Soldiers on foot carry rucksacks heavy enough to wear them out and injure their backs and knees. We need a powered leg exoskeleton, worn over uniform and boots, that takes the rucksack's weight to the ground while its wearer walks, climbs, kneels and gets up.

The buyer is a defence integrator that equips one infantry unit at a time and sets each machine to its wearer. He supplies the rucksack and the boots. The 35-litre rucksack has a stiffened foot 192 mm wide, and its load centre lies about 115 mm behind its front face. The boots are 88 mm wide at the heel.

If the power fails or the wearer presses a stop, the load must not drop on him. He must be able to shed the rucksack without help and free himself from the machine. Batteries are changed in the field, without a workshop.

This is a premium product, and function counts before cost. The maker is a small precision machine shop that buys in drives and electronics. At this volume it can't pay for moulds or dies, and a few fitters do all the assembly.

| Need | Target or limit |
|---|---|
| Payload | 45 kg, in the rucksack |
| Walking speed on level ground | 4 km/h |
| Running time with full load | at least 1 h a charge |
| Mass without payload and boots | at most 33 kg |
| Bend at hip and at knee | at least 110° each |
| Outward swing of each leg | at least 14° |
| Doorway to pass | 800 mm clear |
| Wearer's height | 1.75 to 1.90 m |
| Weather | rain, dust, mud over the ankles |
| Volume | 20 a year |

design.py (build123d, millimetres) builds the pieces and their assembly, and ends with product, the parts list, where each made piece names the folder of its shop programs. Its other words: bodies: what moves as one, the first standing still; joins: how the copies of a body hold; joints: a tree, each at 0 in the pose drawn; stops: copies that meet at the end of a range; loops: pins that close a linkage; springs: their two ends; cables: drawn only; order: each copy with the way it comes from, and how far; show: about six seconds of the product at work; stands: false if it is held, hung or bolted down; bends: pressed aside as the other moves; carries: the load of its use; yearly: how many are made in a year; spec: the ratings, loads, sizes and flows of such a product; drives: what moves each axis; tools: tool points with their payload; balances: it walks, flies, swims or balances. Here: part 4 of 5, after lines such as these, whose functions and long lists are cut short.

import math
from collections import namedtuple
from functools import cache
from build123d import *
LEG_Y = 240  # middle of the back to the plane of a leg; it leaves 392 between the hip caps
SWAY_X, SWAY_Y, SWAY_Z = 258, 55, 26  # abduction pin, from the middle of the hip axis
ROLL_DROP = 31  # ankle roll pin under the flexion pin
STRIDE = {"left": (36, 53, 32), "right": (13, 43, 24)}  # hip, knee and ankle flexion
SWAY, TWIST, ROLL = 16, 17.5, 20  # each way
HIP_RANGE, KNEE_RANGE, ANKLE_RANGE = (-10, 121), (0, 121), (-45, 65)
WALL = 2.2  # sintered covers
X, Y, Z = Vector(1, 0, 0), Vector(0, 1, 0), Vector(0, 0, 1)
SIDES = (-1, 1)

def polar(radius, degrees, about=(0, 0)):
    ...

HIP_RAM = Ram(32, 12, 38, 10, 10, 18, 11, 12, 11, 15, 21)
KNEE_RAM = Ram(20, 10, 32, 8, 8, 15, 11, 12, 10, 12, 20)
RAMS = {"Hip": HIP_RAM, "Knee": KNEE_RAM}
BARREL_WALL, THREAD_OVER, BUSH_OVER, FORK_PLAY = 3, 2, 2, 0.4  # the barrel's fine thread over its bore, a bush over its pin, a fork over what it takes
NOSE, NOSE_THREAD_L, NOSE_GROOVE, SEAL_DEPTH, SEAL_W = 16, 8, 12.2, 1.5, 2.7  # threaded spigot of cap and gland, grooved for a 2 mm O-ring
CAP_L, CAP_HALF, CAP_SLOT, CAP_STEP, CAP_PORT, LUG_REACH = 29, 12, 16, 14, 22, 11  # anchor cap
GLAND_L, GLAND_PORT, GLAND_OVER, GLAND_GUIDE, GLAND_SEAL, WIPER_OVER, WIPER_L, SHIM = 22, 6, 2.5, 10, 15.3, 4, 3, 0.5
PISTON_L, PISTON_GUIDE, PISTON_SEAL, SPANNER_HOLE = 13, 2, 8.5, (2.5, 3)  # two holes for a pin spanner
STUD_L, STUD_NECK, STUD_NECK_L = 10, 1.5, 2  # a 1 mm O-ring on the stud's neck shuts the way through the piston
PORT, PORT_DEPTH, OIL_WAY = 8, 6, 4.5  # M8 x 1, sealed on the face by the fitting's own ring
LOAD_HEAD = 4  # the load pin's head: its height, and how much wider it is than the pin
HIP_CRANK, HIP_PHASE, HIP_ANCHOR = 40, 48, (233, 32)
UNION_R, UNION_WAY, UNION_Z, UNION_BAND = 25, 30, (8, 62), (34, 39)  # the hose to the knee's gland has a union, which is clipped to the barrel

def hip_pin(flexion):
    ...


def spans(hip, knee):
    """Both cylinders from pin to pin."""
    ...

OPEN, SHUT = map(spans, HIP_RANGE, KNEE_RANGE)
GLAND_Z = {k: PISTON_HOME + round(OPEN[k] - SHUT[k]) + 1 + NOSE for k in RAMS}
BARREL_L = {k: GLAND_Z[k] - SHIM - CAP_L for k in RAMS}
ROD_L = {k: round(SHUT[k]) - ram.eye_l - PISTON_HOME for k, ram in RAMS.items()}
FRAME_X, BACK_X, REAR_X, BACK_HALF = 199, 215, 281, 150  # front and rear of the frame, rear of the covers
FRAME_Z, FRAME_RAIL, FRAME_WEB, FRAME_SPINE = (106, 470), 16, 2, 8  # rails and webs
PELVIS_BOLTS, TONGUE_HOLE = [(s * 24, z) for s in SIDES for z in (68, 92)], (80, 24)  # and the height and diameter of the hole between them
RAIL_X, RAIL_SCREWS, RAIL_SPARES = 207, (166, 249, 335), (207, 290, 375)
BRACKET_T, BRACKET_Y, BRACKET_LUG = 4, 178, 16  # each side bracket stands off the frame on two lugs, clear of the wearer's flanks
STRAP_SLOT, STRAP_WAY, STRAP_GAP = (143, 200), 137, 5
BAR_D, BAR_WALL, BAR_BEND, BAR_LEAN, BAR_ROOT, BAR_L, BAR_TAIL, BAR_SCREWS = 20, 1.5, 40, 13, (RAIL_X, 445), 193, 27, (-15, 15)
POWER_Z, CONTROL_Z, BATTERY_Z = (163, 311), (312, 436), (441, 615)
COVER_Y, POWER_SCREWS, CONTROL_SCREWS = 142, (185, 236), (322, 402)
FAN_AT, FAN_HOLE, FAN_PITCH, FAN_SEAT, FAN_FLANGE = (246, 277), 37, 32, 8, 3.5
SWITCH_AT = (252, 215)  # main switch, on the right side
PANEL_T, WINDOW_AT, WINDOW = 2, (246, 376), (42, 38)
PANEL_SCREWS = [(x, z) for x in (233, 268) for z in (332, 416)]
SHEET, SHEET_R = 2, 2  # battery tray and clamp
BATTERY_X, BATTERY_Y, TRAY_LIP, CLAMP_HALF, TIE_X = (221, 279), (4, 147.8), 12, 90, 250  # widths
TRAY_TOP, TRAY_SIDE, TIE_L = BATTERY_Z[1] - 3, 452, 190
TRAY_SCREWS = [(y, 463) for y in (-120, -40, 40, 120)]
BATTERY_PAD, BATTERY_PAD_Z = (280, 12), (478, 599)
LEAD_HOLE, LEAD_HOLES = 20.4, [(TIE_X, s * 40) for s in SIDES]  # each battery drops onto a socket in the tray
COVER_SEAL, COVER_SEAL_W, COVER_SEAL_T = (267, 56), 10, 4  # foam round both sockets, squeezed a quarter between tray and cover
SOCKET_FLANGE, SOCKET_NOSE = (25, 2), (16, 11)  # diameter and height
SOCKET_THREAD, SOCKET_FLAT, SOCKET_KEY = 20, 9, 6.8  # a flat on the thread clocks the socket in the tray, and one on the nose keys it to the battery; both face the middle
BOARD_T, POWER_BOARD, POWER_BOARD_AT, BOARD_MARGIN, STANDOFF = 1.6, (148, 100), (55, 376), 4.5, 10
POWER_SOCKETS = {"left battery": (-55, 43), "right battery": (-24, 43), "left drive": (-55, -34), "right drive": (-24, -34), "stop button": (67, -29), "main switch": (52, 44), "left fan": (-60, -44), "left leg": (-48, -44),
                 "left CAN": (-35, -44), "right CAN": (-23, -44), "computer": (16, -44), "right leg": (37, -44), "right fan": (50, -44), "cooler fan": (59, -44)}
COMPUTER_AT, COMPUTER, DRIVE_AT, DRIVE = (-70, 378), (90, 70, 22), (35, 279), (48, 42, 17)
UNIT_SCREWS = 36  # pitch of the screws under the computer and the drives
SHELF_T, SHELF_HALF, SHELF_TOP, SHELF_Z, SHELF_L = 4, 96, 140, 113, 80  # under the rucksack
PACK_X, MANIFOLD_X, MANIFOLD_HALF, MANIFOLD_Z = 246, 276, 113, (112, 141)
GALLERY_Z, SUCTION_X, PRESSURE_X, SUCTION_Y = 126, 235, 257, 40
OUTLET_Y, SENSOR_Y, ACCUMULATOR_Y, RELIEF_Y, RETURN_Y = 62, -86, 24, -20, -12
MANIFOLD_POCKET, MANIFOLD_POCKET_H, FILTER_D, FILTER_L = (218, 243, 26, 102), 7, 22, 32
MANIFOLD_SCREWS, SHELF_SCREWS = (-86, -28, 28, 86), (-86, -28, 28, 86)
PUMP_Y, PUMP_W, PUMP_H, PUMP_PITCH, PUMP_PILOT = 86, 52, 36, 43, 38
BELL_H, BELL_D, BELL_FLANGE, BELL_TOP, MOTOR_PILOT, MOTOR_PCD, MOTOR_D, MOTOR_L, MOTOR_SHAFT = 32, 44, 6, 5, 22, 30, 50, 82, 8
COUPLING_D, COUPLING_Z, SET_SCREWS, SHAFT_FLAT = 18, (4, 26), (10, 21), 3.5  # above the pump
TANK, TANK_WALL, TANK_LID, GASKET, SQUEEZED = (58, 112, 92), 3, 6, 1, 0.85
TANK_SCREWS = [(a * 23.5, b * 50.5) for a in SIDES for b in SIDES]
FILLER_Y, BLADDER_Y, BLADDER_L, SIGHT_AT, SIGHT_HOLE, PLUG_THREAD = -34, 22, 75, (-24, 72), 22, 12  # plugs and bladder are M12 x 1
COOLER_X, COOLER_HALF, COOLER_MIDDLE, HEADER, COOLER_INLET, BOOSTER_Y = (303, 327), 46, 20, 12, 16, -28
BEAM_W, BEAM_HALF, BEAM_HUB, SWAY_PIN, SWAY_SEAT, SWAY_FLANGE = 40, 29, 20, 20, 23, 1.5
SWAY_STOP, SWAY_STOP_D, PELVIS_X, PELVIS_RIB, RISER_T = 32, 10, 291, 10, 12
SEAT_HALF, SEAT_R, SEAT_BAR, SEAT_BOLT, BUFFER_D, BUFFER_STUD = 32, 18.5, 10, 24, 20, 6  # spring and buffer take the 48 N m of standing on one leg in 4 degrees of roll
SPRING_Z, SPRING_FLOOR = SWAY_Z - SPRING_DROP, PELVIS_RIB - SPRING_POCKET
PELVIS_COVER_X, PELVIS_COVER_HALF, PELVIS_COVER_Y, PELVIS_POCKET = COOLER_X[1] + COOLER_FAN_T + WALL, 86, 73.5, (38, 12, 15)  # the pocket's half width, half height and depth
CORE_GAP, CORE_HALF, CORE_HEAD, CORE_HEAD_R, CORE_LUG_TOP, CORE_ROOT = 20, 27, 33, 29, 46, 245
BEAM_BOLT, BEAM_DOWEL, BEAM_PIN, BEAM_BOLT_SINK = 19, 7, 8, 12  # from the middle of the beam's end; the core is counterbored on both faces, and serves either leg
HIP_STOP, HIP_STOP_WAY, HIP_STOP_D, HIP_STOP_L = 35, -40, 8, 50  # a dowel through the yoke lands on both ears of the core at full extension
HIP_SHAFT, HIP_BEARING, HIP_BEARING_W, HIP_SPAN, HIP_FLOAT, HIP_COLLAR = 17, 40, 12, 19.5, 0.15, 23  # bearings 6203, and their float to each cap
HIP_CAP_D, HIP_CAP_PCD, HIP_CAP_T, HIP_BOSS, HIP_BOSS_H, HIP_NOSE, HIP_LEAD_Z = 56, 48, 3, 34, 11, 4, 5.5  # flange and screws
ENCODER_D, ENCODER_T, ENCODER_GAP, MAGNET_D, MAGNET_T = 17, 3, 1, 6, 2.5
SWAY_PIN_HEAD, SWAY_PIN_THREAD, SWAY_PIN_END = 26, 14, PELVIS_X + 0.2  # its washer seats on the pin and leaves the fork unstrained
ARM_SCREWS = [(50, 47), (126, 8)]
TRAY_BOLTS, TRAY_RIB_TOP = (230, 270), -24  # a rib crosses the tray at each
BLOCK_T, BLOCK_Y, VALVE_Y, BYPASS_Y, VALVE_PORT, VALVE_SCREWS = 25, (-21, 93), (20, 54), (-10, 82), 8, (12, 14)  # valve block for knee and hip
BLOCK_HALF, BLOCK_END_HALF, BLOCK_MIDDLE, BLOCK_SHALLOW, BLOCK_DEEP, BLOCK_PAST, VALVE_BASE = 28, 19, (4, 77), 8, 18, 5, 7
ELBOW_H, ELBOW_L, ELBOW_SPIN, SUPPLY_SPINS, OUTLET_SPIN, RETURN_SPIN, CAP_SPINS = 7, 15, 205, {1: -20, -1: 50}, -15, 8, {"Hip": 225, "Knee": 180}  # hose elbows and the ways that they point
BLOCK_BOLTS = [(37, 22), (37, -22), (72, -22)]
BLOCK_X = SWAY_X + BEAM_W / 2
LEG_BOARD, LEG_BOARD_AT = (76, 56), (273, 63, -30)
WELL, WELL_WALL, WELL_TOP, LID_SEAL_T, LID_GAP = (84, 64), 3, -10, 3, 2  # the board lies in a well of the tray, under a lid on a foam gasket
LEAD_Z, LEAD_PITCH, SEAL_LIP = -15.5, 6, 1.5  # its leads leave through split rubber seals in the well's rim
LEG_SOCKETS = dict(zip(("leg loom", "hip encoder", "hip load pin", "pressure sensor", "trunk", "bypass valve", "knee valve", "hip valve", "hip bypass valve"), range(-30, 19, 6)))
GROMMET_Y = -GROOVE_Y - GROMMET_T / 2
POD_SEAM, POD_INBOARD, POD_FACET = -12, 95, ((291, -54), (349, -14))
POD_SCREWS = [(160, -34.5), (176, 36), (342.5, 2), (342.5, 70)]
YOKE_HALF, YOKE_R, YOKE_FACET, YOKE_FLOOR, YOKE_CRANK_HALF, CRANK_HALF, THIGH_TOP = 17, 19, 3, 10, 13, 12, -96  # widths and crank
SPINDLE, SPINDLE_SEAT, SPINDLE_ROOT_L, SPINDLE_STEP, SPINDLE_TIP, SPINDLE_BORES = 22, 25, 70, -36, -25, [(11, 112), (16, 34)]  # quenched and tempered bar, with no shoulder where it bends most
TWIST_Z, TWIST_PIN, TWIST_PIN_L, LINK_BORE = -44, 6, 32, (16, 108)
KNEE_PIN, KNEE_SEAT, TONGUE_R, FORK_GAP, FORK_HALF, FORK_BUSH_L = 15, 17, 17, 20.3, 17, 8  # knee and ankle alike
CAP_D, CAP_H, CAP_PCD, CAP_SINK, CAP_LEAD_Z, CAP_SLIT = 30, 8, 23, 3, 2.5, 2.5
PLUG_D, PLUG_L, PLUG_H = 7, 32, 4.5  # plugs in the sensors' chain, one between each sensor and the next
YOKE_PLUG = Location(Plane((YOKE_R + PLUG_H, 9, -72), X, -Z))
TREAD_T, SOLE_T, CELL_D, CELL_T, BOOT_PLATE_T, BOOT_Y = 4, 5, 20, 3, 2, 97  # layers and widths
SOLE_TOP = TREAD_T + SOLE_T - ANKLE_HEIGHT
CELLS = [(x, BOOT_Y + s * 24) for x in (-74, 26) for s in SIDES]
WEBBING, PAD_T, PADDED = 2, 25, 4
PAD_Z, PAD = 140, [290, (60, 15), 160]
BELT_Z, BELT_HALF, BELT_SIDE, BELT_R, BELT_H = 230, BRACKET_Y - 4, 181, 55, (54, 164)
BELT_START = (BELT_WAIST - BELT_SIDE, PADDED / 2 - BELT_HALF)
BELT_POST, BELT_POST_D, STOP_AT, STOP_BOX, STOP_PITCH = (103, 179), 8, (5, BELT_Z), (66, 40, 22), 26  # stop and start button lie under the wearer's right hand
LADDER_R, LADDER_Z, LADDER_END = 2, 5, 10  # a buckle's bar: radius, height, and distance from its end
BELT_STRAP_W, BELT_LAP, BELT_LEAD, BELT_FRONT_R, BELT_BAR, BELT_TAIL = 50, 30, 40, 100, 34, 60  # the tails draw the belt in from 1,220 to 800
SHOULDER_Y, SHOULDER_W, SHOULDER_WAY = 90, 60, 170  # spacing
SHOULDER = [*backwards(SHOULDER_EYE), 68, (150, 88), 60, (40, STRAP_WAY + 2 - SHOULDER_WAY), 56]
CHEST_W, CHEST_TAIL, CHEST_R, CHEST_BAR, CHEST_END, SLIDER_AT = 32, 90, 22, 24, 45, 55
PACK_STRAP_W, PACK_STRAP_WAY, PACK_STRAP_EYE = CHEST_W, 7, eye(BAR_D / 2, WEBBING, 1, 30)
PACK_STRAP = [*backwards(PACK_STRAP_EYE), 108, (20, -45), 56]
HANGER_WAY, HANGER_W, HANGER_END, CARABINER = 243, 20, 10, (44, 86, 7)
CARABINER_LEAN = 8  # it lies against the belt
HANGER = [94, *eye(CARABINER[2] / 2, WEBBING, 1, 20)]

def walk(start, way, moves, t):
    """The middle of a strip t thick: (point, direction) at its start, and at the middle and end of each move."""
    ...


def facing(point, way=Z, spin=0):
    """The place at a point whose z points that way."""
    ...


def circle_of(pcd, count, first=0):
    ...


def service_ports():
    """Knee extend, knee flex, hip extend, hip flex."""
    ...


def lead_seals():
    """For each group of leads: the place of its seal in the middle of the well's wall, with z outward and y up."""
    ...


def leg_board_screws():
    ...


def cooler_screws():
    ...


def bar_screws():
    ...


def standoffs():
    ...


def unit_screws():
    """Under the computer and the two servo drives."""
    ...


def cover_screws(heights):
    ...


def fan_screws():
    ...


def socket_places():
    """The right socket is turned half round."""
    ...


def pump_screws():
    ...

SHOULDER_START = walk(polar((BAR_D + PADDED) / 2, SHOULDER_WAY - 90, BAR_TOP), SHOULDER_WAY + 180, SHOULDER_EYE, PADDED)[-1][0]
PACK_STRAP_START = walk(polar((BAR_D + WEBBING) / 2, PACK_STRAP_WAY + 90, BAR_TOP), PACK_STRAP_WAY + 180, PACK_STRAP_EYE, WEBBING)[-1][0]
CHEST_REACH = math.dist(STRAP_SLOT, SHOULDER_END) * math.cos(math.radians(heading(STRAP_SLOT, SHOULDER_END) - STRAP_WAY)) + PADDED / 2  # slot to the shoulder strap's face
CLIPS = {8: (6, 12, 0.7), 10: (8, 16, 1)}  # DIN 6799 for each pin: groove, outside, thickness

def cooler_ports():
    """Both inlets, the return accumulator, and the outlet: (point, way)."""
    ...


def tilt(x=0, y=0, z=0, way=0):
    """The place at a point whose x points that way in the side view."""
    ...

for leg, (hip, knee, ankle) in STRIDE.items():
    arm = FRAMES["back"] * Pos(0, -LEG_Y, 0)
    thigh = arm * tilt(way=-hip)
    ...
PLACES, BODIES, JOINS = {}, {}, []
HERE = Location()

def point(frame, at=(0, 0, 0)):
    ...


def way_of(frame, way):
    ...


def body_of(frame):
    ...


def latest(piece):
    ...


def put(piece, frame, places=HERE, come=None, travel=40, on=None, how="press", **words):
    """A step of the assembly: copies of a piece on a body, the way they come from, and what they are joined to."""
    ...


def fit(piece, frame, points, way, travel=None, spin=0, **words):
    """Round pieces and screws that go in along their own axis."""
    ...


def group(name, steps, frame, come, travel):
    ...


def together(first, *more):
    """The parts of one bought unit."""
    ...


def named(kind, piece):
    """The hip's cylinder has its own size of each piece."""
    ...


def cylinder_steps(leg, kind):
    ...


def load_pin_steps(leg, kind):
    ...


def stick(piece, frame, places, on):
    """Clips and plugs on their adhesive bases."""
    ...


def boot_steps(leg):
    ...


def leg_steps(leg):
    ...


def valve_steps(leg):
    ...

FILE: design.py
def arm_steps(leg):
    arm, yoke, side, inboard = f"{leg} hip arm", f"{leg} hip yoke", leg.capitalize(), LEG_Y - SWAY_Y
    crank, stop, covers = hip_pin(0), polar(HIP_STOP, HIP_STOP_WAY), ("Arm cover A", "Arm cover B")[::1 if leg == "left" else -1]
    steps = [
        put("Hip core", arm),
        put("Hip lug bush", arm, facing((HIP_ANCHOR[0], 0, HIP_ANCHOR[1]), Y), Y, 40, on="Hip core"),
        *group(f"{leg} hip yoke", [
            put("Hip yoke", yoke),
            fit("Fork bush", yoke, [(0, 0, SPINDLE_STEP + 2 + FORK_BUSH_L / 2)], -Z, 80, on="Hip yoke"),
            fit("Spindle bush", yoke, [(0, 0, THIGH_TOP + SWAY_FLANGE)], -Z, 30, on="Hip yoke"),
            *group(f"{leg} hip cylinder", cylinder_steps(leg, "Hip"), arm, Z, 40),
            put("Dowel 10x26", yoke, facing((crank[0], -YOKE_CRANK_HALF, crank[1]), Y), -Y, 35, on="Hip yoke")], arm, -X, 280),
        *load_pin_steps(leg, "Hip"),
        put("Hip shaft", yoke, facing((0, 0, 0), -Y), -Y, 70, on="Hip yoke"),
        fit("Spacer ring", yoke, [(0, YOKE_HALF, 0)], Y, 25),
        put("Dowel 8x50", yoke, facing((stop[0], -HIP_STOP_L / 2, stop[1]), Y), -Y, 60, on="Hip yoke"),
        # Both bearings go in before either cap: a sleeve presses on both rings, and the anvil backs the core and the shaft's far end
        *[together(fit("Hip bearing outer ring", arm, [(0, s * HIP_SPAN, 0)], Y * s, 25, on="Hip core"), fit("Hip bearing inner ring", yoke, [(0, s * HIP_SPAN, 0)], Y * s, 25, on="Hip shaft")) for s in SIDES],
        put("Encoder magnet", yoke, facing((0, MAGNET_T - CORE_HEAD - HIP_NOSE, 0), -Y), -Y, 8, on="Hip shaft", how="glue"),
        *stick("Chain plug", yoke, [YOKE_PLUG], "Hip yoke"),
    ]
    for s in SIDES:
        cap = [put("Bearing cap", arm, facing((0, s * CORE_HEAD, 0), Y * s, -90 * s))]
        if s < 0:
            cap += [put("Encoder", arm, facing((0, -CORE_HEAD - HIP_NOSE - ENCODER_GAP, 0), -Y), Y, 15, on="Bearing cap", how="glue"),
                    fit("Grommet", arm, [(0, -CORE_HEAD - HIP_LEAD_Z, HIP_BOSS / 2)], Z, 15, on="Bearing cap")]
        steps += [*(group(f"{leg} hip encoder", cap, arm, -Y, 15) if s < 0 else [cap[0] | {"from": way_of(arm, Y), "travel": 15}]),
                  fit("Button screw M3x8", arm, [(x, s * (CORE_HEAD + HIP_CAP_T), z) for x, z in circle_of(HIP_CAP_PCD, 4, 45)], Y * s)]
    steps += [
        put("Dowel 8x24", arm, [facing((SWAY_X + s * BEAM_DOWEL, CORE_HEAD - 12, SWAY_Z), Y) for s in SIDES], Y, 20, on="Hip core"),
        *group(f"{leg} cross beam", [put("Cross beam", arm, Pos(SWAY_X, inboard, SWAY_Z) * Rot(0, 0, -90)),
                                     *[fit("Pivot bush", arm, [(SWAY_X + s * BEAM_W / 2, inboard, SWAY_Z)], X * s, 20, on="Cross beam") for s in SIDES]], arm, Y, 20),
        fit("Screw M8x70", arm, [(SWAY_X, BEAM_BOLT_SINK - CORE_HEAD, SWAY_Z + s * BEAM_BOLT) for s in SIDES], -Y),
        *group(f"{leg} valve block", valve_steps(leg), arm, X, 20),
        fit("Screw M4x30", arm, [(BLOCK_X + BLOCK_T, y, SWAY_Z + z) for y, z in BLOCK_BOLTS], X),
    ]
    for s, cover in zip(SIDES, covers):
        steps += [put(cover, arm, HERE, Y * s, 50), fit("Button screw M3x8", arm, [(x, s * (CORE_HALF + 3), z) for x, z in ARM_SCREWS], Y * s, 25)]
    return steps + [
        put("Hose grommet", arm, Pos(0, GROMMET_Y, 0), -Y, 15, on=covers[0], how="glue"),
        *group(f"{leg} housing tray", [put(f"{side} housing tray", arm), put("Leg board", arm, Pos(*LEG_BOARD_AT), Z, 30),
                                       *[put("Trunk seal" if name == "trunk" else "Lead seal", arm, place, Z, 20) for name, place in lead_seals().items()],
                                       *group(f"{leg} board lid", [put("Board lid", arm, Pos(*LEG_BOARD_AT)),
                                                                   put("Lid gasket", arm, Pos(*LEG_BOARD_AT[:2], WELL_TOP + LID_GAP - LID_SEAL_T / 2) * Rot(-90, 0, 0), -Z, 25, on="Board lid", how="glue")], arm, Z, 30),
                                       fit("Tapping screw 2.9x13", arm, [(x, y, z - 4) for x, y, z in leg_board_screws()], -Z, 30)], arm, -Z, 50),
        fit("Screw M4x12", arm, [(x, 0, SWAY_Z - BEAM_HALF - 5) for x in TRAY_BOLTS], -Z, 55),
        put(f"{side} housing hood", arm, HERE, Z, 100),
        fit("Tapping screw 2.9x13", arm, [(x, y, POD_SEAM - 4) for x, y in POD_SCREWS], -Z, 45),
    ]


def pump_steps(leg):
    pack, shaft, motor = f"{leg} pack", f"{leg} pump", PUMP_H + BELL_H
    return [
        fit("Check valve", pack, [(PRESSURE_X - PACK_X, 0, 0)], Z, 15, on="Manifold"),
        together(put("Pump", pack, HERE, Z, 15), put("Pump shaft", shaft)),
        put("Coupling", shaft, Pos(0, 0, PUMP_H), Z, 20),
        *group(f"{leg} motor", [together(put("Motor", pack, Pos(0, 0, motor)), put("Motor rotor", shaft, Pos(0, 0, motor))),
                                put("Bell housing", pack, Pos(0, 0, PUMP_H), -Z, 25),
                                fit("Screw M3x10", pack, [(x, y, motor - BELL_TOP) for x, y in circle_of(MOTOR_PCD, 4, 45)], -Z, 40)], pack, Z, 40),
        fit("Screw M4x50", pack, [(x, y, PUMP_H + BELL_FLANGE) for x, y in pump_screws()], Z, 130),
        fit("Set screw", shaft, [(SHAFT_FLAT + 5, 0, PUMP_H + z) for z in SET_SCREWS], X, 25),
    ]


def power_pack_steps():
    (bottom, top), lying = MANIFOLD_Z, lambda z: Pos(PACK_X, 0, z) * Rot(-90, 0, 0)
    lid = top + TANK[2] + 2 * SQUEEZED
    steps = [put("Manifold", "back"), fit("Plug 8", "back", [(SUCTION_X, -MANIFOLD_HALF, GALLERY_Z)], -Y, 20, on="Manifold"), fit("Fill coupling", "back", [(SUCTION_X, MANIFOLD_HALF, GALLERY_Z)], Y, 12),
             fit("Hose elbow", "back", [(SUCTION_X, RETURN_Y, bottom)], -Z, 12, -RETURN_SPIN), fit("Accumulator", "back", [(PRESSURE_X, ACCUMULATOR_Y, bottom)], -Z, 12), fit("Supply sensor", "back", [(PRESSURE_X, SENSOR_Y, bottom)], -Z, 12)]
    for leg in STRIDE:
        back = f"{leg} back"
        steps += [fit("Plug 10", back, [(PRESSURE_X, -MANIFOLD_HALF, GALLERY_Z)], -Y, 20, on="Manifold"), fit("Pressure filter", back, [(PRESSURE_X, -OUTLET_Y, bottom)], -Z, 12),
                  fit("Hose elbow", back, [(PRESSURE_X, -OUTLET_Y, bottom - FILTER_L)], -Z, 12, spin=OUTLET_SPIN), *pump_steps(leg)]
    return steps + [
        fit("Relief valve", "back", [(PRESSURE_X, RELIEF_Y, top)], Z, 12),
        fit("Back-pressure valve", "back", [(SUCTION_X, RETURN_Y, top)], Z, 12),
        put("Tank gasket", "back", lying(top + SQUEEZED / 2), Z, 160),
        *group("tank", [put("Tank", "back", Pos(PACK_X, 0, top + SQUEEZED)), fit("Sight plug", "back", [(PACK_X + TANK[0] / 2, SIGHT_AT[0], top + SQUEEZED + SIGHT_AT[1])], X, 12)], "back", Z, 160),
        put("Tank gasket", "back", lying(lid - SQUEEZED / 2), Z, 70),
        *group("tank lid", [put("Tank lid", "back", Pos(PACK_X, 0, lid)), fit("Bladder", "back", [(PACK_X, BLADDER_Y, lid)], -Z, 12)], "back", Z, 100),
        fit("Screw M5x110", "back", [(PACK_X + x, y, lid + TANK_LID) for x, y in TANK_SCREWS], Z),
        fit("Sight plug", "back", [(PACK_X, FILLER_Y, lid + TANK_LID)], Z, 12),
    ]


def cooler_steps():
    *inlets, booster, outlet = cooler_ports()
    return [
        put("Oil cooler", "back"),
        *[fit("Hose elbow", "back", [at], way, 12, 90 * s) for s, (at, way) in zip(SIDES, inlets)],
        fit("Hose elbow", "back", [outlet[0]], Z, 12, 180 + RETURN_SPIN),
        fit("Return accumulator", "back", [booster[0]], -X, 12),
        fit("Cooler fan", "back", [(COOLER_X[1], 0, COOLER_MIDDLE)], X, 20),
        put("Pelvis cover", "back", HERE, X, 120),
        fit("Button screw M4x25", "back", [(PELVIS_COVER_X, y, z) for y, z in cooler_screws()], X),
    ]


def back_steps():
    web, window = BACK_X - FRAME_WEB, lambda y: (WINDOW_AT[0], y, WINDOW_AT[1])
    inserts = lambda heights, cover: fit("Insert M4", "back", [(BACK_X, y, z) for y, z in cover_screws(heights)], -X, 12, on=cover)
    power, control = [put("Power cover", "back")], [put("Control cover", "back")]
    switch = lambda y: [(SWITCH_AT[0], y, SWITCH_AT[1])]
    power += [inserts(POWER_SCREWS, "Power cover"), fit("Main switch", "back", switch(BACK_HALF), Y, 30), fit("Button nut", "back", switch(BACK_HALF - WALL), -Y, 30)]
    control += [inserts(CONTROL_SCREWS, "Control cover"), fit("Display", "back", [window(PANEL_T - BACK_HALF)], -Y, 15), fit("Cable gland", "back", [window(BACK_HALF - PANEL_T)], Y, 20),
                fit("Gland nut", "back", [window(BACK_HALF - PANEL_T - WALL)], -Y, 20)]
    for back in (f"{leg} back" for leg in STRIDE):
        power += [fit("Fan", back, [(FAN_AT[0], FAN_SEAT - BACK_HALF, FAN_AT[1])], Y, 15), fit("Tapping screw 2.9x9.5", back, [(x, FAN_SEAT + FAN_FLANGE - BACK_HALF, z) for x, z in fan_screws()], Y)]
        control += [put("Side panel", back, Pos(0, PANEL_T / 2 - BACK_HALF, 0), -Y, 30), fit("Tapping screw 2.9x9.5", back, [(x, -BACK_HALF, z) for x, z in PANEL_SCREWS], -Y)]
    return [
        put("Back frame", "back"),
        put("Standoff", "back", [facing((web, y, z), X) for y, z in standoffs()], -X, 30, on="Back frame"),
        put("Pelvis block", "back", HERE, X, 20),
        fit("Screw M8x25", "back", [(FRAME_X, y, z) for y, z in PELVIS_BOLTS], -X),
        put("Spring seat", "back", Pos(SWAY_X, 0, SPRING_Z), -Z, 20),
        fit("Screw M6x20", "back", [(SWAY_X + s * SEAT_BOLT, 0, SWAY_Z - BEAM_HUB - SEAT_BAR) for s in SIDES], -Z),
        *group("power pack", power_pack_steps(), "back", X, 80),
        fit("Screw M6x25", "back", [(FRAME_X, y, GALLERY_Z) for y in MANIFOLD_SCREWS], -X),
        fit("Servo drive", "back", [(BACK_X, s * DRIVE_AT[0], DRIVE_AT[1]) for s in SIDES], X, 70),
        fit("Computer", "back", [(BACK_X, *COMPUTER_AT)], X, 20),
        fit("Button screw M4x8", "back", [(web, y, z) for y, z in unit_screws()], -X, 30),
        put("Power board", "back", facing((web + STANDOFF, *POWER_BOARD_AT), X, -90), X, 20),
        fit("Button screw M3x8", "back", [(web + STANDOFF + BOARD_T, y, z) for y, z in standoffs()], X),
        *group("battery tray", [put("Battery tray", "back"), fit("Clinch nut", "back", [(TIE_X, 0, BATTERY_Z[0] - SHEET)], -Z, 10, on="Battery tray"),
                                put("Battery socket", "back", socket_places(), Z, 12), fit("Socket nut", "back", [(*at, BATTERY_Z[0] - SHEET) for at in LEAD_HOLES], -Z, 10),
                                put("Cover seal", "back", Pos(0, 0, BATTERY_Z[0] - SHEET - COVER_SEAL_T / 2) * Rot(-90, 0, 0), -Z, 10, on="Battery tray", how="glue")], "back", X, 20),
        fit("Button screw M5x10", "back", [(BACK_X + SHEET, y, z) for y, z in TRAY_SCREWS], X),
        *group("power cover", power, "back", X, 80),
        *group("control cover", control, "back", X, 80),
        fit("Screw M4x16", "back", [(FRAME_X + 6, y, z) for y, z in cover_screws(POWER_SCREWS + CONTROL_SCREWS)], -X),
    ]


def hanging_steps(leg):
    back, thigh, stop = f"{leg} back", f"{leg} thigh", SWAY_Y + SWAY_STOP
    return [
        fit("Roll buffer", back, [(SWAY_X, -SPRING_FLOOR, SPRING_Z)], -Y, 12),
        fit("Hip spring", back, [(SWAY_X, -SPRING_FLOOR, SPRING_Z)], -Y, 55),
        *group(f"{leg} hip arm", arm_steps(leg), back, -Y, 100),
        put("Abduction pin", back, facing((BACK_X, -SWAY_Y, SWAY_Z), X), -X, 90),
        fit("Pin washer", back, [(SWAY_PIN_END, -SWAY_Y, SWAY_Z)], X, 10),
        fit("Screw M8x12", back, [(SWAY_PIN_END + 2, -SWAY_Y, SWAY_Z)], X),
        put("Dowel 10x70", back, facing((PELVIS_X - 70, -stop, SWAY_Z), X), X, 80, on="Pelvis block"),
        *group(f"{leg} leg", leg_steps(leg), thigh, -Z, 80),
        put("Dowel 6x32", thigh, facing((0, -TWIST_PIN_L / 2, TWIST_Z), Y), -Y, 50, on="Spindle"),
    ]


def harness_steps():
    bar, (upper_x, upper_z) = tilt(BAR_ROOT[0], 0, BAR_ROOT[1], BAR_LEAN), bar_screws()[1]
    inboard = lambda at, way, y: tilt(at[0], y, at[1], way) * Rot(-90, 0, 0)  # x that way, z toward the middle
    hanger = inboard((upper_x, upper_z), HANGER_WAY, -BACK_HALF - BAR_D - WEBBING / 2) * Pos(-HANGER_END, 0, 0)
    chest_x, chest_z = polar(CHEST_REACH + WEBBING + LADDER_R - LADDER_Z, STRAP_WAY, STRAP_SLOT)
    backs, belt_x = [f"{leg} back" for leg in STRIDE], BELT_START[0] + BELT_LAP - BELT_LEAD - BELT_FRONT_R + LADDER_Z - LADDER_R - WEBBING
    steps = [
        *group("shoulder bar", [put("Shoulder bar", "back", bar),
                                put("Bar plug", "back", [bar * Pos(0, s * (BACK_HALF + BAR_D / 2), 0) for s in SIDES], Vector(0, 0, -1).rotate(Axis.Y, -BAR_LEAN), 60, on="Shoulder bar", how="glue")], "back", Z, 80),
        *group("hanger", [put("Carabiner", "back", hanger * Pos(HANGER[0], 0, (CARABINER[2] + WEBBING) / 2) * Rot(0, CARABINER_LEAN, 0)), put("Hanger", "back", hanger, on="Carabiner", how="linked", in_place="tied")], "back", -Y, 20),
        fit("Eyelet", "back", [(upper_x, -BACK_HALF - BAR_D - WEBBING, upper_z)], -Y, 8),
        fit("Button screw M5x30", "back", [(upper_x, -BACK_HALF - BAR_D - WEBBING - 1, upper_z), (bar_screws()[0][0], -BACK_HALF - BAR_D, bar_screws()[0][1])], -Y),
        fit("Button screw M5x30", "back", [(x, BACK_HALF + BAR_D, z) for x, z in bar_screws()], Y),
        put("Back pad", "back", tilt(FRAME_X - PAD_T / 2, 0, PAD_Z, 90), -X, 40, on="Back frame", how="glue"),  # hook-and-loop tape: it peels off to bare the frame's screws
        *group("belt", [put("Belt buckle", "back", facing((belt_x, 0, BELT_Z), -X, 90)),
                        *[put("Belt strap", back, inboard((BELT_START[0] + BELT_LAP, BELT_Z), 180, -BELT_HALF - WEBBING / 2), on="Belt buckle", how="tie", in_place="threaded") for back in backs],  # wound round the ladder lock's bar
                        put("Waist belt", "back", Pos(0, 0, BELT_Z), X, 40),
                        fit("Stop button", "back", [(STOP_AT[0], BELT_HALF, STOP_AT[1])], Y, 15),
                        fit("Button screw M5x10", "back", [(STOP_AT[0] + s * STOP_PITCH / 2, BELT_HALF - PADDED, STOP_AT[1]) for s in SIDES], -Y)], "back", -X, 30),
        put("Chest buckle", "back", tilt(chest_x, 0, chest_z, STRAP_WAY - 90) * Rot(0, 0, 90), Vector(chest_x - STRAP_SLOT[0], 0, chest_z - STRAP_SLOT[1]).normalized(), 15),
    ]
    JOINS.extend([f"Belt strap-{k}", "Waist belt-1", "sew"] for k in (1, 2))
    for back in backs:
        steps += [
            put("Side bracket", back, Pos(0, -BRACKET_Y - BRACKET_T / 2, 0), -Y, 15),
            fit("Button screw M5x12", back, [(RAIL_X, -BRACKET_Y - BRACKET_T, z) for z in RAIL_SCREWS[:2]], -Y),
            fit("Belt post", back, [(BELT_POST[0], -BRACKET_Y, BELT_POST[1])], Y, 15),
            fit("Button screw M5x10", back, [(BELT_POST[0], -BRACKET_Y - BRACKET_T, BELT_POST[1])], -Y),
            put("Pad tab", back, Pos(RAIL_X, -BACK_HALF - WEBBING / 2, RAIL_SCREWS[2]), -Y, 8, on="Back pad", how="glue"),
            fit("Eyelet", back, [(RAIL_X, -BACK_HALF - WEBBING, RAIL_SCREWS[2])], -Y, 8),
            fit("Button screw M5x10", back, [(RAIL_X, -BACK_HALF - WEBBING - 1, RAIL_SCREWS[2])], -Y),
            put("Shoulder strap", back, tilt(SHOULDER_START[0], -SHOULDER_Y, SHOULDER_START[1], SHOULDER_WAY - 180), on="Shoulder bar", how="tie", in_place="tied"),  # a stitched eye
            put("Strap slider", back, inboard(polar(SLIDER_AT, STRAP_WAY, STRAP_SLOT), STRAP_WAY, -BRACKET_Y - BRACKET_T / 2), -Y, 15),
            put("Chest strap", back, inboard(polar(STRAP_GAP / 2 + CHEST_TAIL, STRAP_WAY, STRAP_SLOT), STRAP_WAY + 180, WEBBING / 2 - BRACKET_Y), on="Shoulder strap", how="sew", in_place="threaded"),
        ]
        JOINS.extend([latest("Chest strap"), latest(piece), how] for piece, how in (("Side bracket", "tie"), ("Strap slider", "clamp"), ("Chest buckle", "tie")))  # through the slot and back through the slider, and round the ladder lock's bar
    return steps + [put("Release toggle", "back", over_shoulder(-6, 0), Plane(over_shoulder(-6, 0)).z_dir, 15, on="Shoulder strap", how="glue")]  # on hook-and-loop tape


def over_shoulder(station, lift):
    """A place on the outer face of the right shoulder strap."""
    at, way = walk(SHOULDER_START, SHOULDER_WAY - 180, SHOULDER, PADDED)[station]
    x, z = polar(PADDED / 2 + lift, way - 90, at)
    return tilt(x, SHOULDER_Y, z, way + 180)


def pack_buckle():
    end, way = walk(PACK_STRAP_START, PACK_STRAP_WAY + 180, PACK_STRAP, WEBBING)[-1]
    x, z = polar(WEBBING / 2, way + 90, polar(-24, way, end))
    return tilt(x, 0, z, way)


def load_steps():
    middle = sum(BATTERY_Y) / 2
    return [
        *group("cooler", cooler_steps(), "back", X, 120),
        fit("Screw M4x12", "back", [(PELVIS_X + 4, s * PELVIS_COVER_Y, SWAY_Z) for s in SIDES], X, 65),
        put("Pack shelf", "back", HERE, X, 30),
        fit("Button screw M5x10", "back", [(MANIFOLD_X + SHELF_T, y, GALLERY_Z) for y in SHELF_SCREWS], X),
        put("Battery pad", "back", [Pos((BATTERY_X[0] + BACK_X + SHEET) / 2, 0, z) * Rot(0, 0, 90) for z in BATTERY_PAD_Z], X, 80, on="Battery tray", how="glue"),
        put("Tie rod", "back", Pos(TIE_X, 0, BATTERY_Z[0] - 4 + TIE_L), Z, 15),
        put("Rod sleeve", "back", Pos(TIE_X, 0, 0), Z, TIE_L),
        put("Battery", "back", [Pos(0, -middle, 0), Pos(2 * TIE_X, middle, 0) * Rot(0, 0, 180)], Z, 190),
        put("Battery clamp", "back", HERE, Z, 25),
        fit("Wave washer", "back", [(TIE_X, 0, BATTERY_Z[1] + SHEET)], Z, 20),
        fit("Knurled nut", "back", [(TIE_X, 0, BATTERY_Z[1] + SHEET + 0.5)], Z, 20),
        *harness_steps(),
        put("Rucksack", "back", HERE, X, 90, on="Pack shelf", how="rests"),
        put("Pack strap", "back", tilt(PACK_STRAP_START[0], 0, PACK_STRAP_START[1], PACK_STRAP_WAY + 180), on="Shoulder bar", how="tie", in_place="tied"),  # a stitched eye
        put("Pack buckle", "back", pack_buckle(), Plane(pack_buckle()).z_dir, 15, on="Pack strap", how="sew"),  # its other half is sewn to the rucksack's lug, and a pull on its cord drops the load
    ]


ORDER = [*back_steps(), *hanging_steps("left"), *boot_steps("left"), *hanging_steps("right"), *boot_steps("right"), *load_steps()]


# ---- The pieces

AL_7075, AL_6061, AL_5052, STAINLESS, ALLOY, NYLON = "aluminium 7075-T6", "aluminium 6061-T6", "aluminium 5052-H32", "stainless steel 303", "alloy steel 42CrMo4", "PA12"
OLIVE, BLACK, CHARCOAL, BRIGHT, CAP_GREY, CAP_OLIVE = "#5a554a anodised aluminium", "#232323 anodised aluminium", "#35363a anodised aluminium", "aluminium", "#74766b anodised aluminium", "#4a463c anodised aluminium"
GREY, BROWN, DYED, WEB, GREEN, STEEL = "#60635e paint", "#433b33 paint", "#1e1e1f plastic", "#181818 fabric", "#3f5430 fabric", "stainless steel"
PUMP = "gear pump 0.5 cm3 a turn, 21 MPa, 6000 rpm, face-ported, with its seals"
VALVE = "four-way servo valve 21 MPa, 8 L/min, 24 V 0.3 A, with its face seals"
HOLDS_A, HOLDS_B = f"{VALVE}; at centre P and A are shut and B is open to T", f"{VALVE}; at centre P and B are shut and A is open to T"
MOTOR = "brushless servo motor 48 V 500 W, 0.95 Nm rated to 5000 rpm, 2.1 Nm peak, 6000 rpm at most, with encoder"
HIP_BEARINGS = "sealed full-complement ball bearing 6203 for pivots, 17 x 40 x 12, 7 kN static"


def thread(male, d, pitch, z0, z1, x=0, y=0):
    return {"male": male, "d": d, "pitch": pitch, "from": [x, y, z0], "to": [x, y, z1]}


def part(name, material, finish, grams, *threads):
    return {"bought": name, "material": material, "finish": finish, "grams": grams, **({"threads": list(threads)} if threads else {})}


STUD = thread(True, PORT, 1, 0, 1 - PORT_DEPTH)
UNIT_THREADS = [thread(False, 4, 0.7, 0, 8, 0, s * UNIT_SCREWS / 2) for s in SIDES]
COOLER_PORTS = [thread(False, PORT, 1, 0, 0) | {"from": list(at), "to": list(Vector(at) - way * PORT_DEPTH)} for at, way in cooler_ports()]
FAN_THREADS = [thread(False, 4, 0.7, 0, 0) | {"from": [COOLER_X[1], y, z], "to": [COOLER_X[1] - 11, y, z]} for y, z in cooler_screws()]
THREADS = {}
for kind, ram in RAMS.items():
    d = ram.bore + THREAD_OVER
    THREADS |= {
        named(kind, "Cylinder cap"): [thread(True, d, 1, CAP_L + 2, CAP_L + NOSE_THREAD_L - 0.5)],
        named(kind, "Gland"): [thread(True, d, 1, -2, 0.5 - NOSE_THREAD_L)],
        named(kind, "Piston"): [thread(False, ram.stud, 1, 0, PISTON_L - STUD_NECK_L)],
        named(kind, "Rod end"): [thread(False, ram.stud, 1, -ram.eye_l, STUD_L + 1.5 - ram.eye_l)],
        f"{kind} barrel": [thread(False, d, 1, 0, NOSE_THREAD_L), thread(False, d, 1, BARREL_L[kind], BARREL_L[kind] - NOSE_THREAD_L)],
        f"{kind} rod": [thread(True, ram.stud, 1, -STUD_NECK_L, -STUD_L), thread(True, ram.stud, 1, ROD_L[kind] + STUD_NECK_L, ROD_L[kind] + STUD_L)],
    }

MADE = {
    "Back frame": (AL_6061, OLIVE),
    "Pelvis block": (AL_7075, BLACK),
    "Side bracket": (AL_6061, OLIVE),
    "Shoulder bar": (AL_6061, OLIVE),
    "Bar plug": (AL_6061, OLIVE),
    "Battery tray": (AL_5052, BRIGHT),
    "Battery pad": ("foam", "black rubber"),
    "Battery clamp": (AL_5052, BLACK),
    "Pack shelf": (AL_5052, BLACK),
    "Side panel": (AL_5052, CHARCOAL),
    "Power cover": (NYLON, GREY),
    "Control cover": (NYLON, DYED),
    "Pelvis cover": (NYLON, DYED),
    "Power board": ("FR4", "green plastic"),
    "Leg board": ("FR4", "green plastic"),
    "Manifold": (AL_7075, BLACK),
    "Tank": (AL_6061, BLACK),
    "Tank lid": (AL_6061, BLACK),
    "Tank gasket": ("rubber NBR", "black rubber"),
    "Bell housing": (AL_6061, BLACK),
    "Abduction pin": (STAINLESS, STEEL),
    "Hip spring": ("spring steel", "blackened steel"),
    "Cross beam": (AL_7075, BLACK),
    "Hip core": (AL_7075, BLACK),
    "Bearing cap": (AL_6061, CAP_GREY),
    "Hip shaft": (STAINLESS, STEEL),
    "Left valve block": (AL_7075, BRIGHT),
    "Right valve block": (AL_7075, BRIGHT),
    "Arm cover A": (NYLON, GREY),
    "Arm cover B": (NYLON, GREY),
    "Left housing hood": (NYLON, GREY),
    "Right housing hood": (NYLON, GREY),
    "Left housing tray": (NYLON, GREY),
    "Right housing tray": (NYLON, GREY),
    "Cylinder cap": (AL_7075, OLIVE),
    "Gland": (AL_7075, BLACK),
    "Hip barrel": (AL_7075, BLACK),
    "Knee barrel": (AL_7075, BLACK),
    "Hip rod": (ALLOY, "chrome"),
    "Knee rod": (ALLOY, "chrome"),
    "Piston": (AL_7075, BRIGHT),
    "Rod end": (AL_7075, BRIGHT),
    "Hip yoke": (AL_7075, BLACK),
    "Spindle": (ALLOY, "nickel"),
    "Left thigh link": (AL_7075, OLIVE),
    "Right thigh link": (AL_7075, OLIVE),
    "Thigh cuff": (NYLON, DYED),
    "Cuff strap": ("fabric", WEB),
    "Joint pin": (STAINLESS, STEEL),
    "Encoder cap": (AL_6061, CAP_OLIVE),
    "Shank": (AL_7075, OLIVE),
    "Ankle yoke": (AL_7075, BLACK),
    "Ankle link": (AL_7075, BLACK),
    "Boot bracket": (AL_7075, BLACK),
    "Left ankle cover": (NYLON, BROWN),
    "Right ankle cover": (NYLON, BROWN),
    "Sole plate": (AL_7075, BLACK),
    "Tread": ("rubber", "black rubber"),
    "Boot plate": (AL_7075, BLACK),
    "Heel cup": (NYLON, DYED),
    "Binding": ("fabric", WEB),
    "Back pad": ("foam", WEB),
    "Pad tab": ("fabric", WEB),
    "Waist belt": ("fabric", WEB),
    "Shoulder strap": ("fabric", WEB),
    "Chest strap": ("fabric", WEB),
    "Pack strap": ("fabric", GREEN),
    "Hanger": ("fabric", GREEN),
    "Belt strap": ("fabric", WEB),
    "Binding post": (AL_7075, BLACK),
    "Cover seal": ("foam", "black rubber"),
    "Spring seat": (AL_7075, BLACK),
    "Hip cylinder cap": (AL_7075, OLIVE),
    "Hip gland": (AL_7075, BLACK),
    "Hip piston": (AL_7075, BRIGHT),
    "Hip rod end": (AL_7075, BRIGHT),
    "Ankle strap": ("fabric", WEB),
    "Cuff arm": (AL_7075, BLACK),
    "Board lid": (NYLON, DYED),
    "Lid gasket": ("foam", "black rubber"),
}
BOUGHT = {
    "Hip bearing outer ring": part(HIP_BEARINGS, "bearing steel 100Cr6", "steel", 52),
    "Hip bearing inner ring": part(HIP_BEARINGS, "bearing steel 100Cr6", "steel", 22),
    "Spacer ring": part("ground spacer ring 17 x 23 x 2.5", "steel C45", "steel", 4),
    "Pivot bush": part("flanged polymer plain bearing 20 x 23 x 11.5", "PA6-GF30", DYED, 2),
    "Spindle bush": part("flanged polymer plain bearing 22 x 25 x 20", "PA6-GF30", DYED, 4),
    "Fork bush": part("PTFE-lined plain bearing 15 x 17 x 8", "phosphor bronze", "phosphor bronze", 3.2),
    "Roll bush": part("flanged polymer plain bearing 8 x 10 x 10, for wet running", "acetal (POM)", DYED, 1),
    "Pin set screw": {"bought": "ISO4026 M5x8"},
    "Roll buffer": part("polyurethane buffer 20 x 45, 95 Shore A, 350 N/mm, with M5 stud", "TPU", "black rubber", 18, thread(True, 5, 0.8, 0, -BUFFER_STUD)),
    "Hose elbow": part("swivel hose elbow M8 x 1 with face seal, 4.5 bore, 21 MPa", STAINLESS, STEEL, 12, STUD),
    "Plug 5": part("pull-type expander plug 5 mm, 35 MPa", STAINLESS, STEEL, 1),
    "Plug 8": part("pull-type expander plug 8 mm, 35 MPa", STAINLESS, STEEL, 3),
    "Plug 10": part("pull-type expander plug 10 mm, 35 MPa", STAINLESS, STEEL, 6),
    "Check valve": part("insert check valve 8 mm, 21 MPa", STAINLESS, STEEL, 3),
    "Relief valve": part("relief valve M8 x 1, set to 14 MPa", STAINLESS, STEEL, 40, STUD),
    "Back-pressure valve": part("check valve M8 x 1, opening at 4 bar, 16 L/min", STAINLESS, STEEL, 25, STUD),
    "Pressure filter": part("in-line pressure filter 10 micron, 21 MPa, M8 x 1", AL_7075, BRIGHT, 35, STUD, thread(False, PORT, 1, FILTER_L, FILTER_L - PORT_DEPTH)),
    "Accumulator": part("diaphragm accumulator 40 ml, 21 MPa, charged to 7 MPa, M8 x 1", AL_7075, BLACK, 220, STUD),
    "Return accumulator": part("diaphragm accumulator 40 ml, 1 MPa, charged to 2 bar, M8 x 1", AL_6061, BLACK, 80, STUD),
    "Oil cooler": part("oil cooler for a 92 mm fan, 12 W/K, 1 MPa, four M8 x 1 ports", AL_6061, BLACK, 260, *COOLER_PORTS, *FAN_THREADS),
    "Cooler fan": part("fan 92 x 15, IP55, 24 V 5 W", "PBT-GF30", DYED, 70),
    "Fill coupling": part("dry-break fill and drain coupling, M12 x 1", STAINLESS, STEEL, 25, thread(True, PLUG_THREAD, 1, 0, -TANK_LID)),
    "Pressure sensor": part("pressure sensor 25 MPa, 5 V, M8 x 1", STAINLESS, STEEL, 14, STUD),
    "Supply sensor": part("pressure and oil temperature sensor 25 MPa, 5 V, M8 x 1", STAINLESS, STEEL, 16, STUD),
    "Sight plug": part("filler plug with sight glass, M12 x 1", AL_6061, BRIGHT, 8, thread(True, PLUG_THREAD, 1, 0, -TANK_LID)),
    "Bladder": part("vented tank bladder 120 ml, M12 x 1 neck", "rubber NBR", "black rubber", 28, thread(True, PLUG_THREAD, 1, 0, -TANK_LID)),
    "Knee valve": part(HOLDS_A, AL_7075, BLACK, 120),
    "Hip valve": part(HOLDS_B, AL_7075, BLACK, 120),
    "Right knee valve": part(HOLDS_B, AL_7075, BLACK, 120),
    "Right hip valve": part(HOLDS_A, AL_7075, BLACK, 120),
    "Bypass valve": part("load-holding proportional relief valve, shut to 16 MPa without current and open at full current, with return check valve, 0.2 mm lowering orifice and latching hand release, IP67, 24 V 6 W, with its face seals", STAINLESS, STEEL, 74),
    "Pump": part(PUMP, AL_7075, OLIVE, 320),
    "Pump shaft": part(PUMP, ALLOY, STEEL, 16),
    "Coupling": part("jaw coupling 8 x 8, 4 Nm", AL_6061, BRIGHT, 12, *[thread(False, 3, 0.5, z, z) | {"from": [MOTOR_SHAFT / 2, 0, z], "to": [COUPLING_D / 2, 0, z]} for z in SET_SCREWS]),
    "Set screw": {"bought": "ISO4026 M3x5"},
    "Motor": part(MOTOR, AL_6061, BLACK, 480, *[thread(False, 3, 0.5, 0, 7, *at) for at in circle_of(MOTOR_PCD, 4, 45)]),
    "Motor rotor": part(MOTOR, ALLOY, STEEL, 190),
    "Servo drive": part("servo drive 48 V, 15 A rated, 30 A peak, CAN, with 24 V enable input", AL_6061, BLACK, 55, *UNIT_THREADS),
    "Computer": part("cased single-board computer with inertial sensor and CAN, 5 V 2 A", AL_6061, BLACK, 140, *UNIT_THREADS),
    "Battery": part("hard-cased lithium battery pack 48 V 5.5 Ah, 40 A, with protection and thermistor", "PC", "#b4bfcf plastic", 1700),
    "Fan": part("waterproof fan 40 x 10, IP68, 24 V 2 W", "PBT-GF30", DYED, 16),
    "Display": part("status display module with warning buzzer, 5 V", "PC", "#66645a plastic", 12),
    "Stop button": part("emergency stop button with guard collar and two NC contacts, and start button, in a belt box, IP65, 60 V 3 A", "PC", "#c0281e plastic", 70, *[thread(False, 5, 0.8, 0, 8, s * STOP_PITCH / 2) for s in SIDES]),
    "Cable gland": {"bought": "GLAND M12"},
    "Gland nut": part("lock ring M12 x 1.5", "PA6-GF30", DYED, 1, thread(False, 12, 1.5, 0, 4)),
    "Main switch": part("latching push switch 16 mm, flat, 60 V DC 3 A", "PC", DYED, 12, thread(True, 16, 1, 0, -12)),
    "Battery socket": part("keyed blind-mate battery socket, two poles, 60 V 40 A, M20 x 1 with flat", "PA6-GF30", DYED, 12, thread(True, SOCKET_THREAD, 1, 0, -5.5)),
    "Socket nut": part("lock ring M20 x 1", "PA6-GF30", DYED, 2, thread(False, SOCKET_THREAD, 1, 0, 2.8)),
    "Button nut": part("lock ring M16 x 1", "PC", DYED, 2, thread(False, 16, 1, 0, 4)),
    "Encoder": part("absolute magnetic encoder module 14 bit, 5 V, RS-485", "PC", "green plastic", 2),
    "Hose grommet": part("slit grommet for two 8 mm hoses", "rubber NBR", "black rubber", 1.5),
    "Hose union": part("in-line hose union with crimp ferrules, 21 MPa, on a band clip 26 mm", "brass C360", "brass", 24),
    "Lead seal": part("split cable entry seal for four 2.5 mm leads, IP66", "rubber NBR", "black rubber", 2.2),
    "Trunk seal": part("split cable entry seal for one 4.5 mm lead, IP66", "rubber NBR", "black rubber", 1),
    "Chain plug": part("keyed in-line plug and socket, four poles, IP67, on a self-adhesive base", "PA6", DYED, 4),
    "Cable clip": part("self-adhesive cable clip, 2 mm", "PA6", DYED, 0.2),
    "Eyelet": part("flanged brass eyelet 5.3 x 7.5 x 2", "brass C260", "blackened steel", 1),
    "Grommet": part("slit cable sleeve 3 x 4.2 x 6", "rubber CR", "black rubber", 0.1),
    "Encoder magnet": {"bought": "MAGNET 6x2.5"},
    "Foot load cell": part("thin button load cell 1 kN, 5 V, RS-485", STAINLESS, STEEL, 6),
    "Toe sensor": part("self-adhesive force-sensing insole pad 70 x 56 x 2, 1.5 kN, 5 V, RS-485", "TPU", "black rubber", 8),
    "Standoff": {"bought": "STANDOFF M3x10"},
    "Insert M4": {"bought": "INSERT M4x8"},
    "Clinch nut": {"bought": "CLINCH M5"},
    "Tie rod": {"bought": "ROD M5x190"},
    "Rod sleeve": part("insulating PVC tube 5 x 8", "PVC", DYED, 7),
    "Wave washer": {"bought": "DIN137 M5"},
    "Knurled nut": {"bought": "DIN466 M5"},
    "Pin washer": part("large washer ISO 7093 M8", STAINLESS, STEEL, 6),
    "Rivet": {"bought": "RIVET 4x4"},
    "Belt buckle": part("side-release buckle with two ladder locks, for 50 mm webbing", "acetal (POM)", DYED, 45),
    "Chest buckle": part("side-release buckle with two ladder locks, for 32 mm webbing", "acetal (POM)", DYED, 16),
    "Strap slider": part("tri-glide slider for 32 mm webbing", "acetal (POM)", DYED, 4),
    "Belt post": part("flanged binding post M5, 8 x 8", STAINLESS, STEEL, 6, thread(False, 5, 0.8, 0, BRACKET_Y - BELT_HALF + PADDED)),
    "Pack buckle": part("quick-release buckle with pull cord, for 32 mm webbing", "acetal (POM)", DYED, 10),
    "Release toggle": part("cord toggle 36 mm", "ABS", DYED, 4),
    "Binding buckle": part("ratchet buckle for 28 mm strap", AL_6061, BRIGHT, 8),
    "Ankle buckle": part("ratchet buckle for 50 mm strap", AL_6061, BRIGHT, 13),
    "Carabiner": part("carabiner 86 mm", AL_7075, "#b9a860 paint", 24),
    "Rucksack": part("field rucksack 35 L, empty", "fabric", GREEN, 1400) | {"prop": True},
    "Left boot": part("combat boot, left", "leather", "#171717 plastic", 700) | {"prop": True},
    "Right boot": part("combat boot, right", "leather", "#171717 plastic", 700) | {"prop": True},
}
for kind, ram in RAMS.items():
    BOUGHT |= {named(kind, name): entry for name, entry in {
        "Lug bush": part(f"PTFE-lined plain bearing {ram.pin} x {ram.pin + BUSH_OVER} x {ram.lug}", "phosphor bronze", "phosphor bronze", ram.lug / 4),
        "Eye bush": part(f"PTFE-lined plain bearing {ram.pin} x {ram.pin + BUSH_OVER} x {ram.eye_t}", "phosphor bronze", "phosphor bronze", ram.eye_t / 4),
        "Load pin": part(f"strain gauge load pin {ram.pin} mm with flag, {10 if kind == 'Hip' else 5} kN, 5 V, RS-485", STAINLESS, STEEL, 24 if kind == "Hip" else 16),
        "Pin clip": {"bought": f"DIN6799 {CLIPS[ram.pin][0]}"},
        "Piston seal": part(f"PTFE slipper seal on an NBR energiser, ISO 7425-1, {ram.bore} mm bore, 35 MPa", "rubber NBR", "black rubber", 0.6),
        "Rod seal": part(f"PTFE step seal on an NBR energiser, ISO 7425-2, {ram.rod} mm rod, 35 MPa", "rubber NBR", "black rubber", 0.4),
        "Piston guide": part(f"split PTFE-bronze guide ring, {ram.bore} mm bore, 4 x 1.55", "PTFE", "#5b4632 plastic", 1) | {"flexible": True},
        "Rod guide": part(f"split PTFE-bronze guide ring, {ram.rod} mm rod, 4 x 1.55", "PTFE", "#5b4632 plastic", 0.7) | {"flexible": True},
        "Head seal": {"bought": f"ORING {ram.bore - 2 * SEAL_DEPTH:g}x2", "material": "rubber NBR"},
        "Stud seal": {"bought": f"ORING {ram.stud - STUD_NECK:g}x1", "material": "rubber NBR"},
        "Wiper": part(f"polyurethane rod wiper {ram.rod} x {ram.rod + WIPER_OVER} x {WIPER_L}", "TPU", "black rubber", 1),
        "Gland shim": part(f"laminated peel shim {ram.bore + THREAD_OVER} x {ram.bore + 2 * BARREL_WALL} x 1, in leaves of 0.05", "aluminium 1050-H14", BRIGHT, 0.3),
    }.items()}
for d, length in ((5, 32), (6, 28), (6, 32), (8, 24), (8, 45), (8, 50), (10, 26), (10, 70)):
    BOUGHT[f"Dowel {d}x{length}"] = part(f"hardened and ground stainless dowel pin ISO 8734 C1, {d} m6 x {length}", "stainless steel 420", STEEL, round(0.0061 * d * d * length, 1))
STANDARDS = {"Screw": "ISO4762", "Button screw": "ISO7380", "Tapping screw": "TAPPING"}
PIECES = {name: {"folder": name.lower().replace(" ", "_"), "material": material, "finish": finish, **({"threads": THREADS[name]} if name in THREADS else {})} for name, (material, finish) in MADE.items()} | BOUGHT
PIECES |= {name: {"bought": f"{STANDARDS[kind]} {size}"} for name in PLACES if name not in PIECES for kind, _, size in [name.rpartition(" ")]}


# ---- Joints and drives

# The motors' rated torque makes 108 bar, and 1.25 N m opens the relief valve. Under load the knee pushes: 170 to 360 N m at peak.
RATED_BAR, RELIEF_BAR = 108, 140
AREA = {"Hip": math.pi / 4 * (HIP_RAM.bore ** 2 - HIP_RAM.rod ** 2), "Knee": math.pi / 4 * KNEE_RAM.bore ** 2}
SPEED = {"Hip": 145, "Knee": 318}  # on the pumps' 6 L/min
JOINTS, STOPS, LOOPS, DRIVES = [], [], [], []
for number, (leg, (hip, knee, ankle)) in enumerate(STRIDE.items(), 1):
    def joint(name, on, moves, frame, at, axis, span=None, kind="hinge", **words):
        turned = -1 if leg == "right" and kind == "hinge" else 1
        JOINTS.append({"name": f"{leg} {name}", "type": kind, "on": body_of(f"{leg} {on}"), "moves": f"{leg} {moves}", "at": point(f"{leg} {frame}", at), "axis": way_of(f"{leg} {frame}", axis * turned),
                       **({"range": [round(v, 2) for v in span]} if span else {}), **words})

    def stops(name, span, one, other):
        STOPS.extend({"joint": f"{leg} {name}", "at": at, "between": [f"{one}-{number}", f"{other}-{number}"]} for at in span)

    ankle_span = [a - ankle for a in ANKLE_RANGE]
    joint("hip abduction", "back", "hip arm", "back", (SWAY_X, -SWAY_Y, SWAY_Z), -X, (-SWAY, SWAY), holds_by="hand")
    joint("hip", "hip arm", "hip yoke", "hip arm", (0, 0, 0), Y, [a - hip for a in HIP_RANGE])
    joint("leg rotation", "hip yoke", "thigh", "thigh", (0, 0, TWIST_Z), Z, (-TWIST, TWIST), holds_by="hand")
    joint("knee", "thigh", "shank", "shank", (0, 0, 0), -Y, [a - knee for a in KNEE_RANGE])
    joint("ankle", "shank", "ankle link", "foot", (0, 0, 0), Y, ankle_span, holds_by="hand")
    joint("ankle roll", "ankle link", "foot", "foot", (0, 0, -ROLL_DROP), X, (-ROLL, ROLL), holds_by="hand")
    joint("pump", "back", "pump", "pump", (0, 0, PUMP_H + BELL_H), Z)
    stops("hip abduction", (-SWAY, SWAY), "Cross beam", "Dowel 10x70")
    stops("hip", [HIP_RANGE[0] - hip], "Dowel 8x50", "Hip core")
    stops("leg rotation", (-TWIST, TWIST), "Dowel 6x32", "Hip yoke")
    stops("ankle", ankle_span, "Ankle link", "Dowel 5x32")
    stops("ankle roll", (-ROLL, ROLL), "Boot bracket", "Ankle link")
    for kind, on, crank in (("Hip", "hip arm", "hip yoke"), ("Knee", "thigh", "shank")):
        name, length = kind.lower(), spans(hip, knee)[kind]
        joint(f"{name} anchor", on, f"{name} barrel", f"{name} barrel", (0, 0, 0), Y, (-12, 12))  # the crank leads it through 8 degrees of this
        joint(f"{name} stroke", f"{name} barrel", f"{name} rod", f"{name} rod", (0, 0, 0), Z, (SHUT[kind] - length, OPEN[kind] - length), "slide")
        LOOPS.append({"between": [f"{leg} {name} rod", f"{leg} {crank}"], "at": point(f"{leg} {name} barrel", (0, 0, length)), "axis": [0, 1, 0]})
        DRIVES.append({"joint": f"{leg} {name} stroke", "by": [f"{kind} barrel-{number}", f"{kind} rod-{number}"], "rated": round(AREA[kind] * RATED_BAR / 10, -1), "peak": round(AREA[kind] * RELIEF_BAR / 10, -1), "speed": SPEED[kind]})
    DRIVES.append({"joint": f"{leg} pump", "by": [f"Motor-{number}", f"Motor rotor-{number}"], "rated": 0.95, "peak": 2.1, "speed": 36000})


# ---- Hoses and cables
# 48 V, 24 A (54 A for a stroke): each battery -> a 30 A fuse and an ideal diode -> the board's bus -> a 20 A fuse and a 40 A DC relay for each servo drive -> its pump motor, phases and encoder in one cable.
#   A 100 V MOSFET fills each drive through 100 ohm from behind its fuse, for one second after the start button.
# 48 V, 2 A: 3 A fuse -> main switch -> both converters; with the switch off the relays are open too.
# 24 V, 1.6 A: converter on the power board -> three fans, and by the trunk looms -> leg boards with their sensors and bypass valves. Neither stop button nor watchdog cuts this rail.
# 24 V, 1.5 A: stop button's first contact -> run switch -> both DC relays, the drives' enable inputs, and by the trunk looms the servo valves' H-bridges.
#   A latch holds the run switch. The stop button's second contact clears it, and so does a timer 31 ms after the computer's last heartbeat edge; only the start button sets it again.
# 5 V, 2 A: converter on the power board -> latch and timers; computer -> display with its buzzer, and the supply's pressure and temperature sensor. CAN joins computer, drives and leg boards through the power board.
# Leg board: two H-bridges -> servo valves, 0.3 A each; two pulsed low-side switches -> bypass valves, 0.25 A each; analogue input <- knee pressure sensor;
#   5 V, 0.5 A and RS-485 -> hip encoder; hip load pin; and in a chain, with a plug before each, knee load pin, knee encoder, ankle encoder, the four foot load cells and the toe sensor.
# Oil, ISO VG 15, 14 MPa, 6 L/min: tank -> pumps -> check valves -> gallery with relief valve and accumulator -> filters -> valve blocks -> cylinders -> cooler -> back-pressure valve -> tank.
#   Stance: the bypass valves are shut, and the oil under the knee's piston and round the hip's rod carries the load; a landing over 16 MPa blows off through them.
#   That oil is at A of the left knee's and the right hip's servo valve, and at B of the other two; each has the spool that shuts this port at centre.
#   Swing: current opens the bypass valves to the return line, whose accumulator keeps 4 bar on both sides of each piston, so that the leg swings free and no side runs dry.
#   After a stop or a computer fault the pumps stand and the servo valves centre, but each leg board still opens its bypass valves whenever its foot is unloaded: the wearer walks on unpowered.
#   The pumps also stop at a tenth of the charge, which leaves an hour of such walking. With no current at all a knee only straightens and a hip only bends, through the return check valves;
#   the load sinks through the orifices, and the wearer drops the pack by its cord and frees each joint by its bypass valve's hand release.

BATTERY_LEAD, MOTOR_LEAD, TRUNK, LEAD_WIRE, SENSOR_WIRE, CORD, POLE_PITCH = 4, 5, 4.5, 2.5, 2, 3, 7.2  # each battery has two cores of 4 mm2
TRUNK_BEND = 14.7  # radius under the board's lid


def tip(at, way, spin):
    """The outlet of a hose elbow."""
    return facing(at, way, spin) * facing((ELBOW_L, 0, ELBOW_H), X)


def service(number):
    return tip((BLOCK_X + BLOCK_T - BLOCK_DEEP, service_ports()[number], SWAY_Z + BLOCK_HALF), Z, ELBOW_SPIN)


def supply(side):
    return tip((BLOCK_X + BLOCK_T - BLOCK_SHALLOW, BLOCK_Y[1], SWAY_Z + side * VALVE_PORT), Y, SUPPLY_SPINS[side])


def cap_port(kind):
    return tip((RAMS[kind].flat, 0, CAP_PORT), X, CAP_SPINS[kind])


def gland_port(kind):
    return tip((RAMS[kind].flat, 0, GLAND_Z[kind] + GLAND_PORT), X, 180)


def load_pin_lead(z=0):
    return facing((0, -CAP_HALF - LOAD_HEAD, z), -Y)


def plug_end(place, side):
    """The lead comes in at -1 and goes on at 1."""
    return place * facing((0, 0, side * PLUG_L / 2), Z * side)


def bypass_lead(y):
    return facing((BLOCK_X + BLOCK_T + 19, y, SWAY_Z - 9.5), -Z)


def power_socket(name, pole=0):
    u, v = POWER_SOCKETS[name]
    return facing((BACK_X - FRAME_WEB + STANDOFF + BOARD_T, POWER_BOARD_AT[0] + u + pole * POLE_PITCH / 2, POWER_BOARD_AT[1] + v), X)


def battery_lead(number, pole):
    """From one of the battery's contacts straight through its socket."""
    return [socket_places()[number] * facing((pole * POLE_PITCH / 2, 0, z), -Z) for z in (SOCKET_NOSE[1] + 0.5, -3)]


def sealed(name, hole=0, way=1):
    """A lead's way through a seal of the leg board's well, outward (1) or inward (-1)."""
    return [lead_seals()[name] * facing((hole * LEAD_PITCH, 0, s * way * (WELL_WALL / 2 + SEAL_LIP)), Z * way) for s in SIDES]


def trunk_end():
    """In through its seal, and down into its socket on a quarter circle."""
    bend = [facing((0, *polar(TRUNK_BEND, a, (TRUNK_BEND, 0))), Vector(0, *polar(1, a + 90))) for a in (90, 120, 150)]
    return [*sealed("trunk", 0, -1), *[leg_socket("trunk") * place for place in (*bend, HERE)]]


def union():
    return [Rot(0, 0, UNION_WAY) * Pos(UNION_R, 0, z) for z in UNION_Z]


def leg_socket(name):
    return Pos(*LEG_BOARD_AT) * Pos(LEG_SOCKETS[name], 0, BOARD_T)


def encoder_lead(side, z=0):
    return facing((side * (ENCODER_D / 2 - 0.1), -FORK_HALF - CAP_LEAD_Z, z), X * side)


def cell_lead(number, way):
    return facing((*polar(CELL_D / 2, way, CELLS[number]), SOLE_TOP + CELL_T / 2), Vector(polar(1, way)))
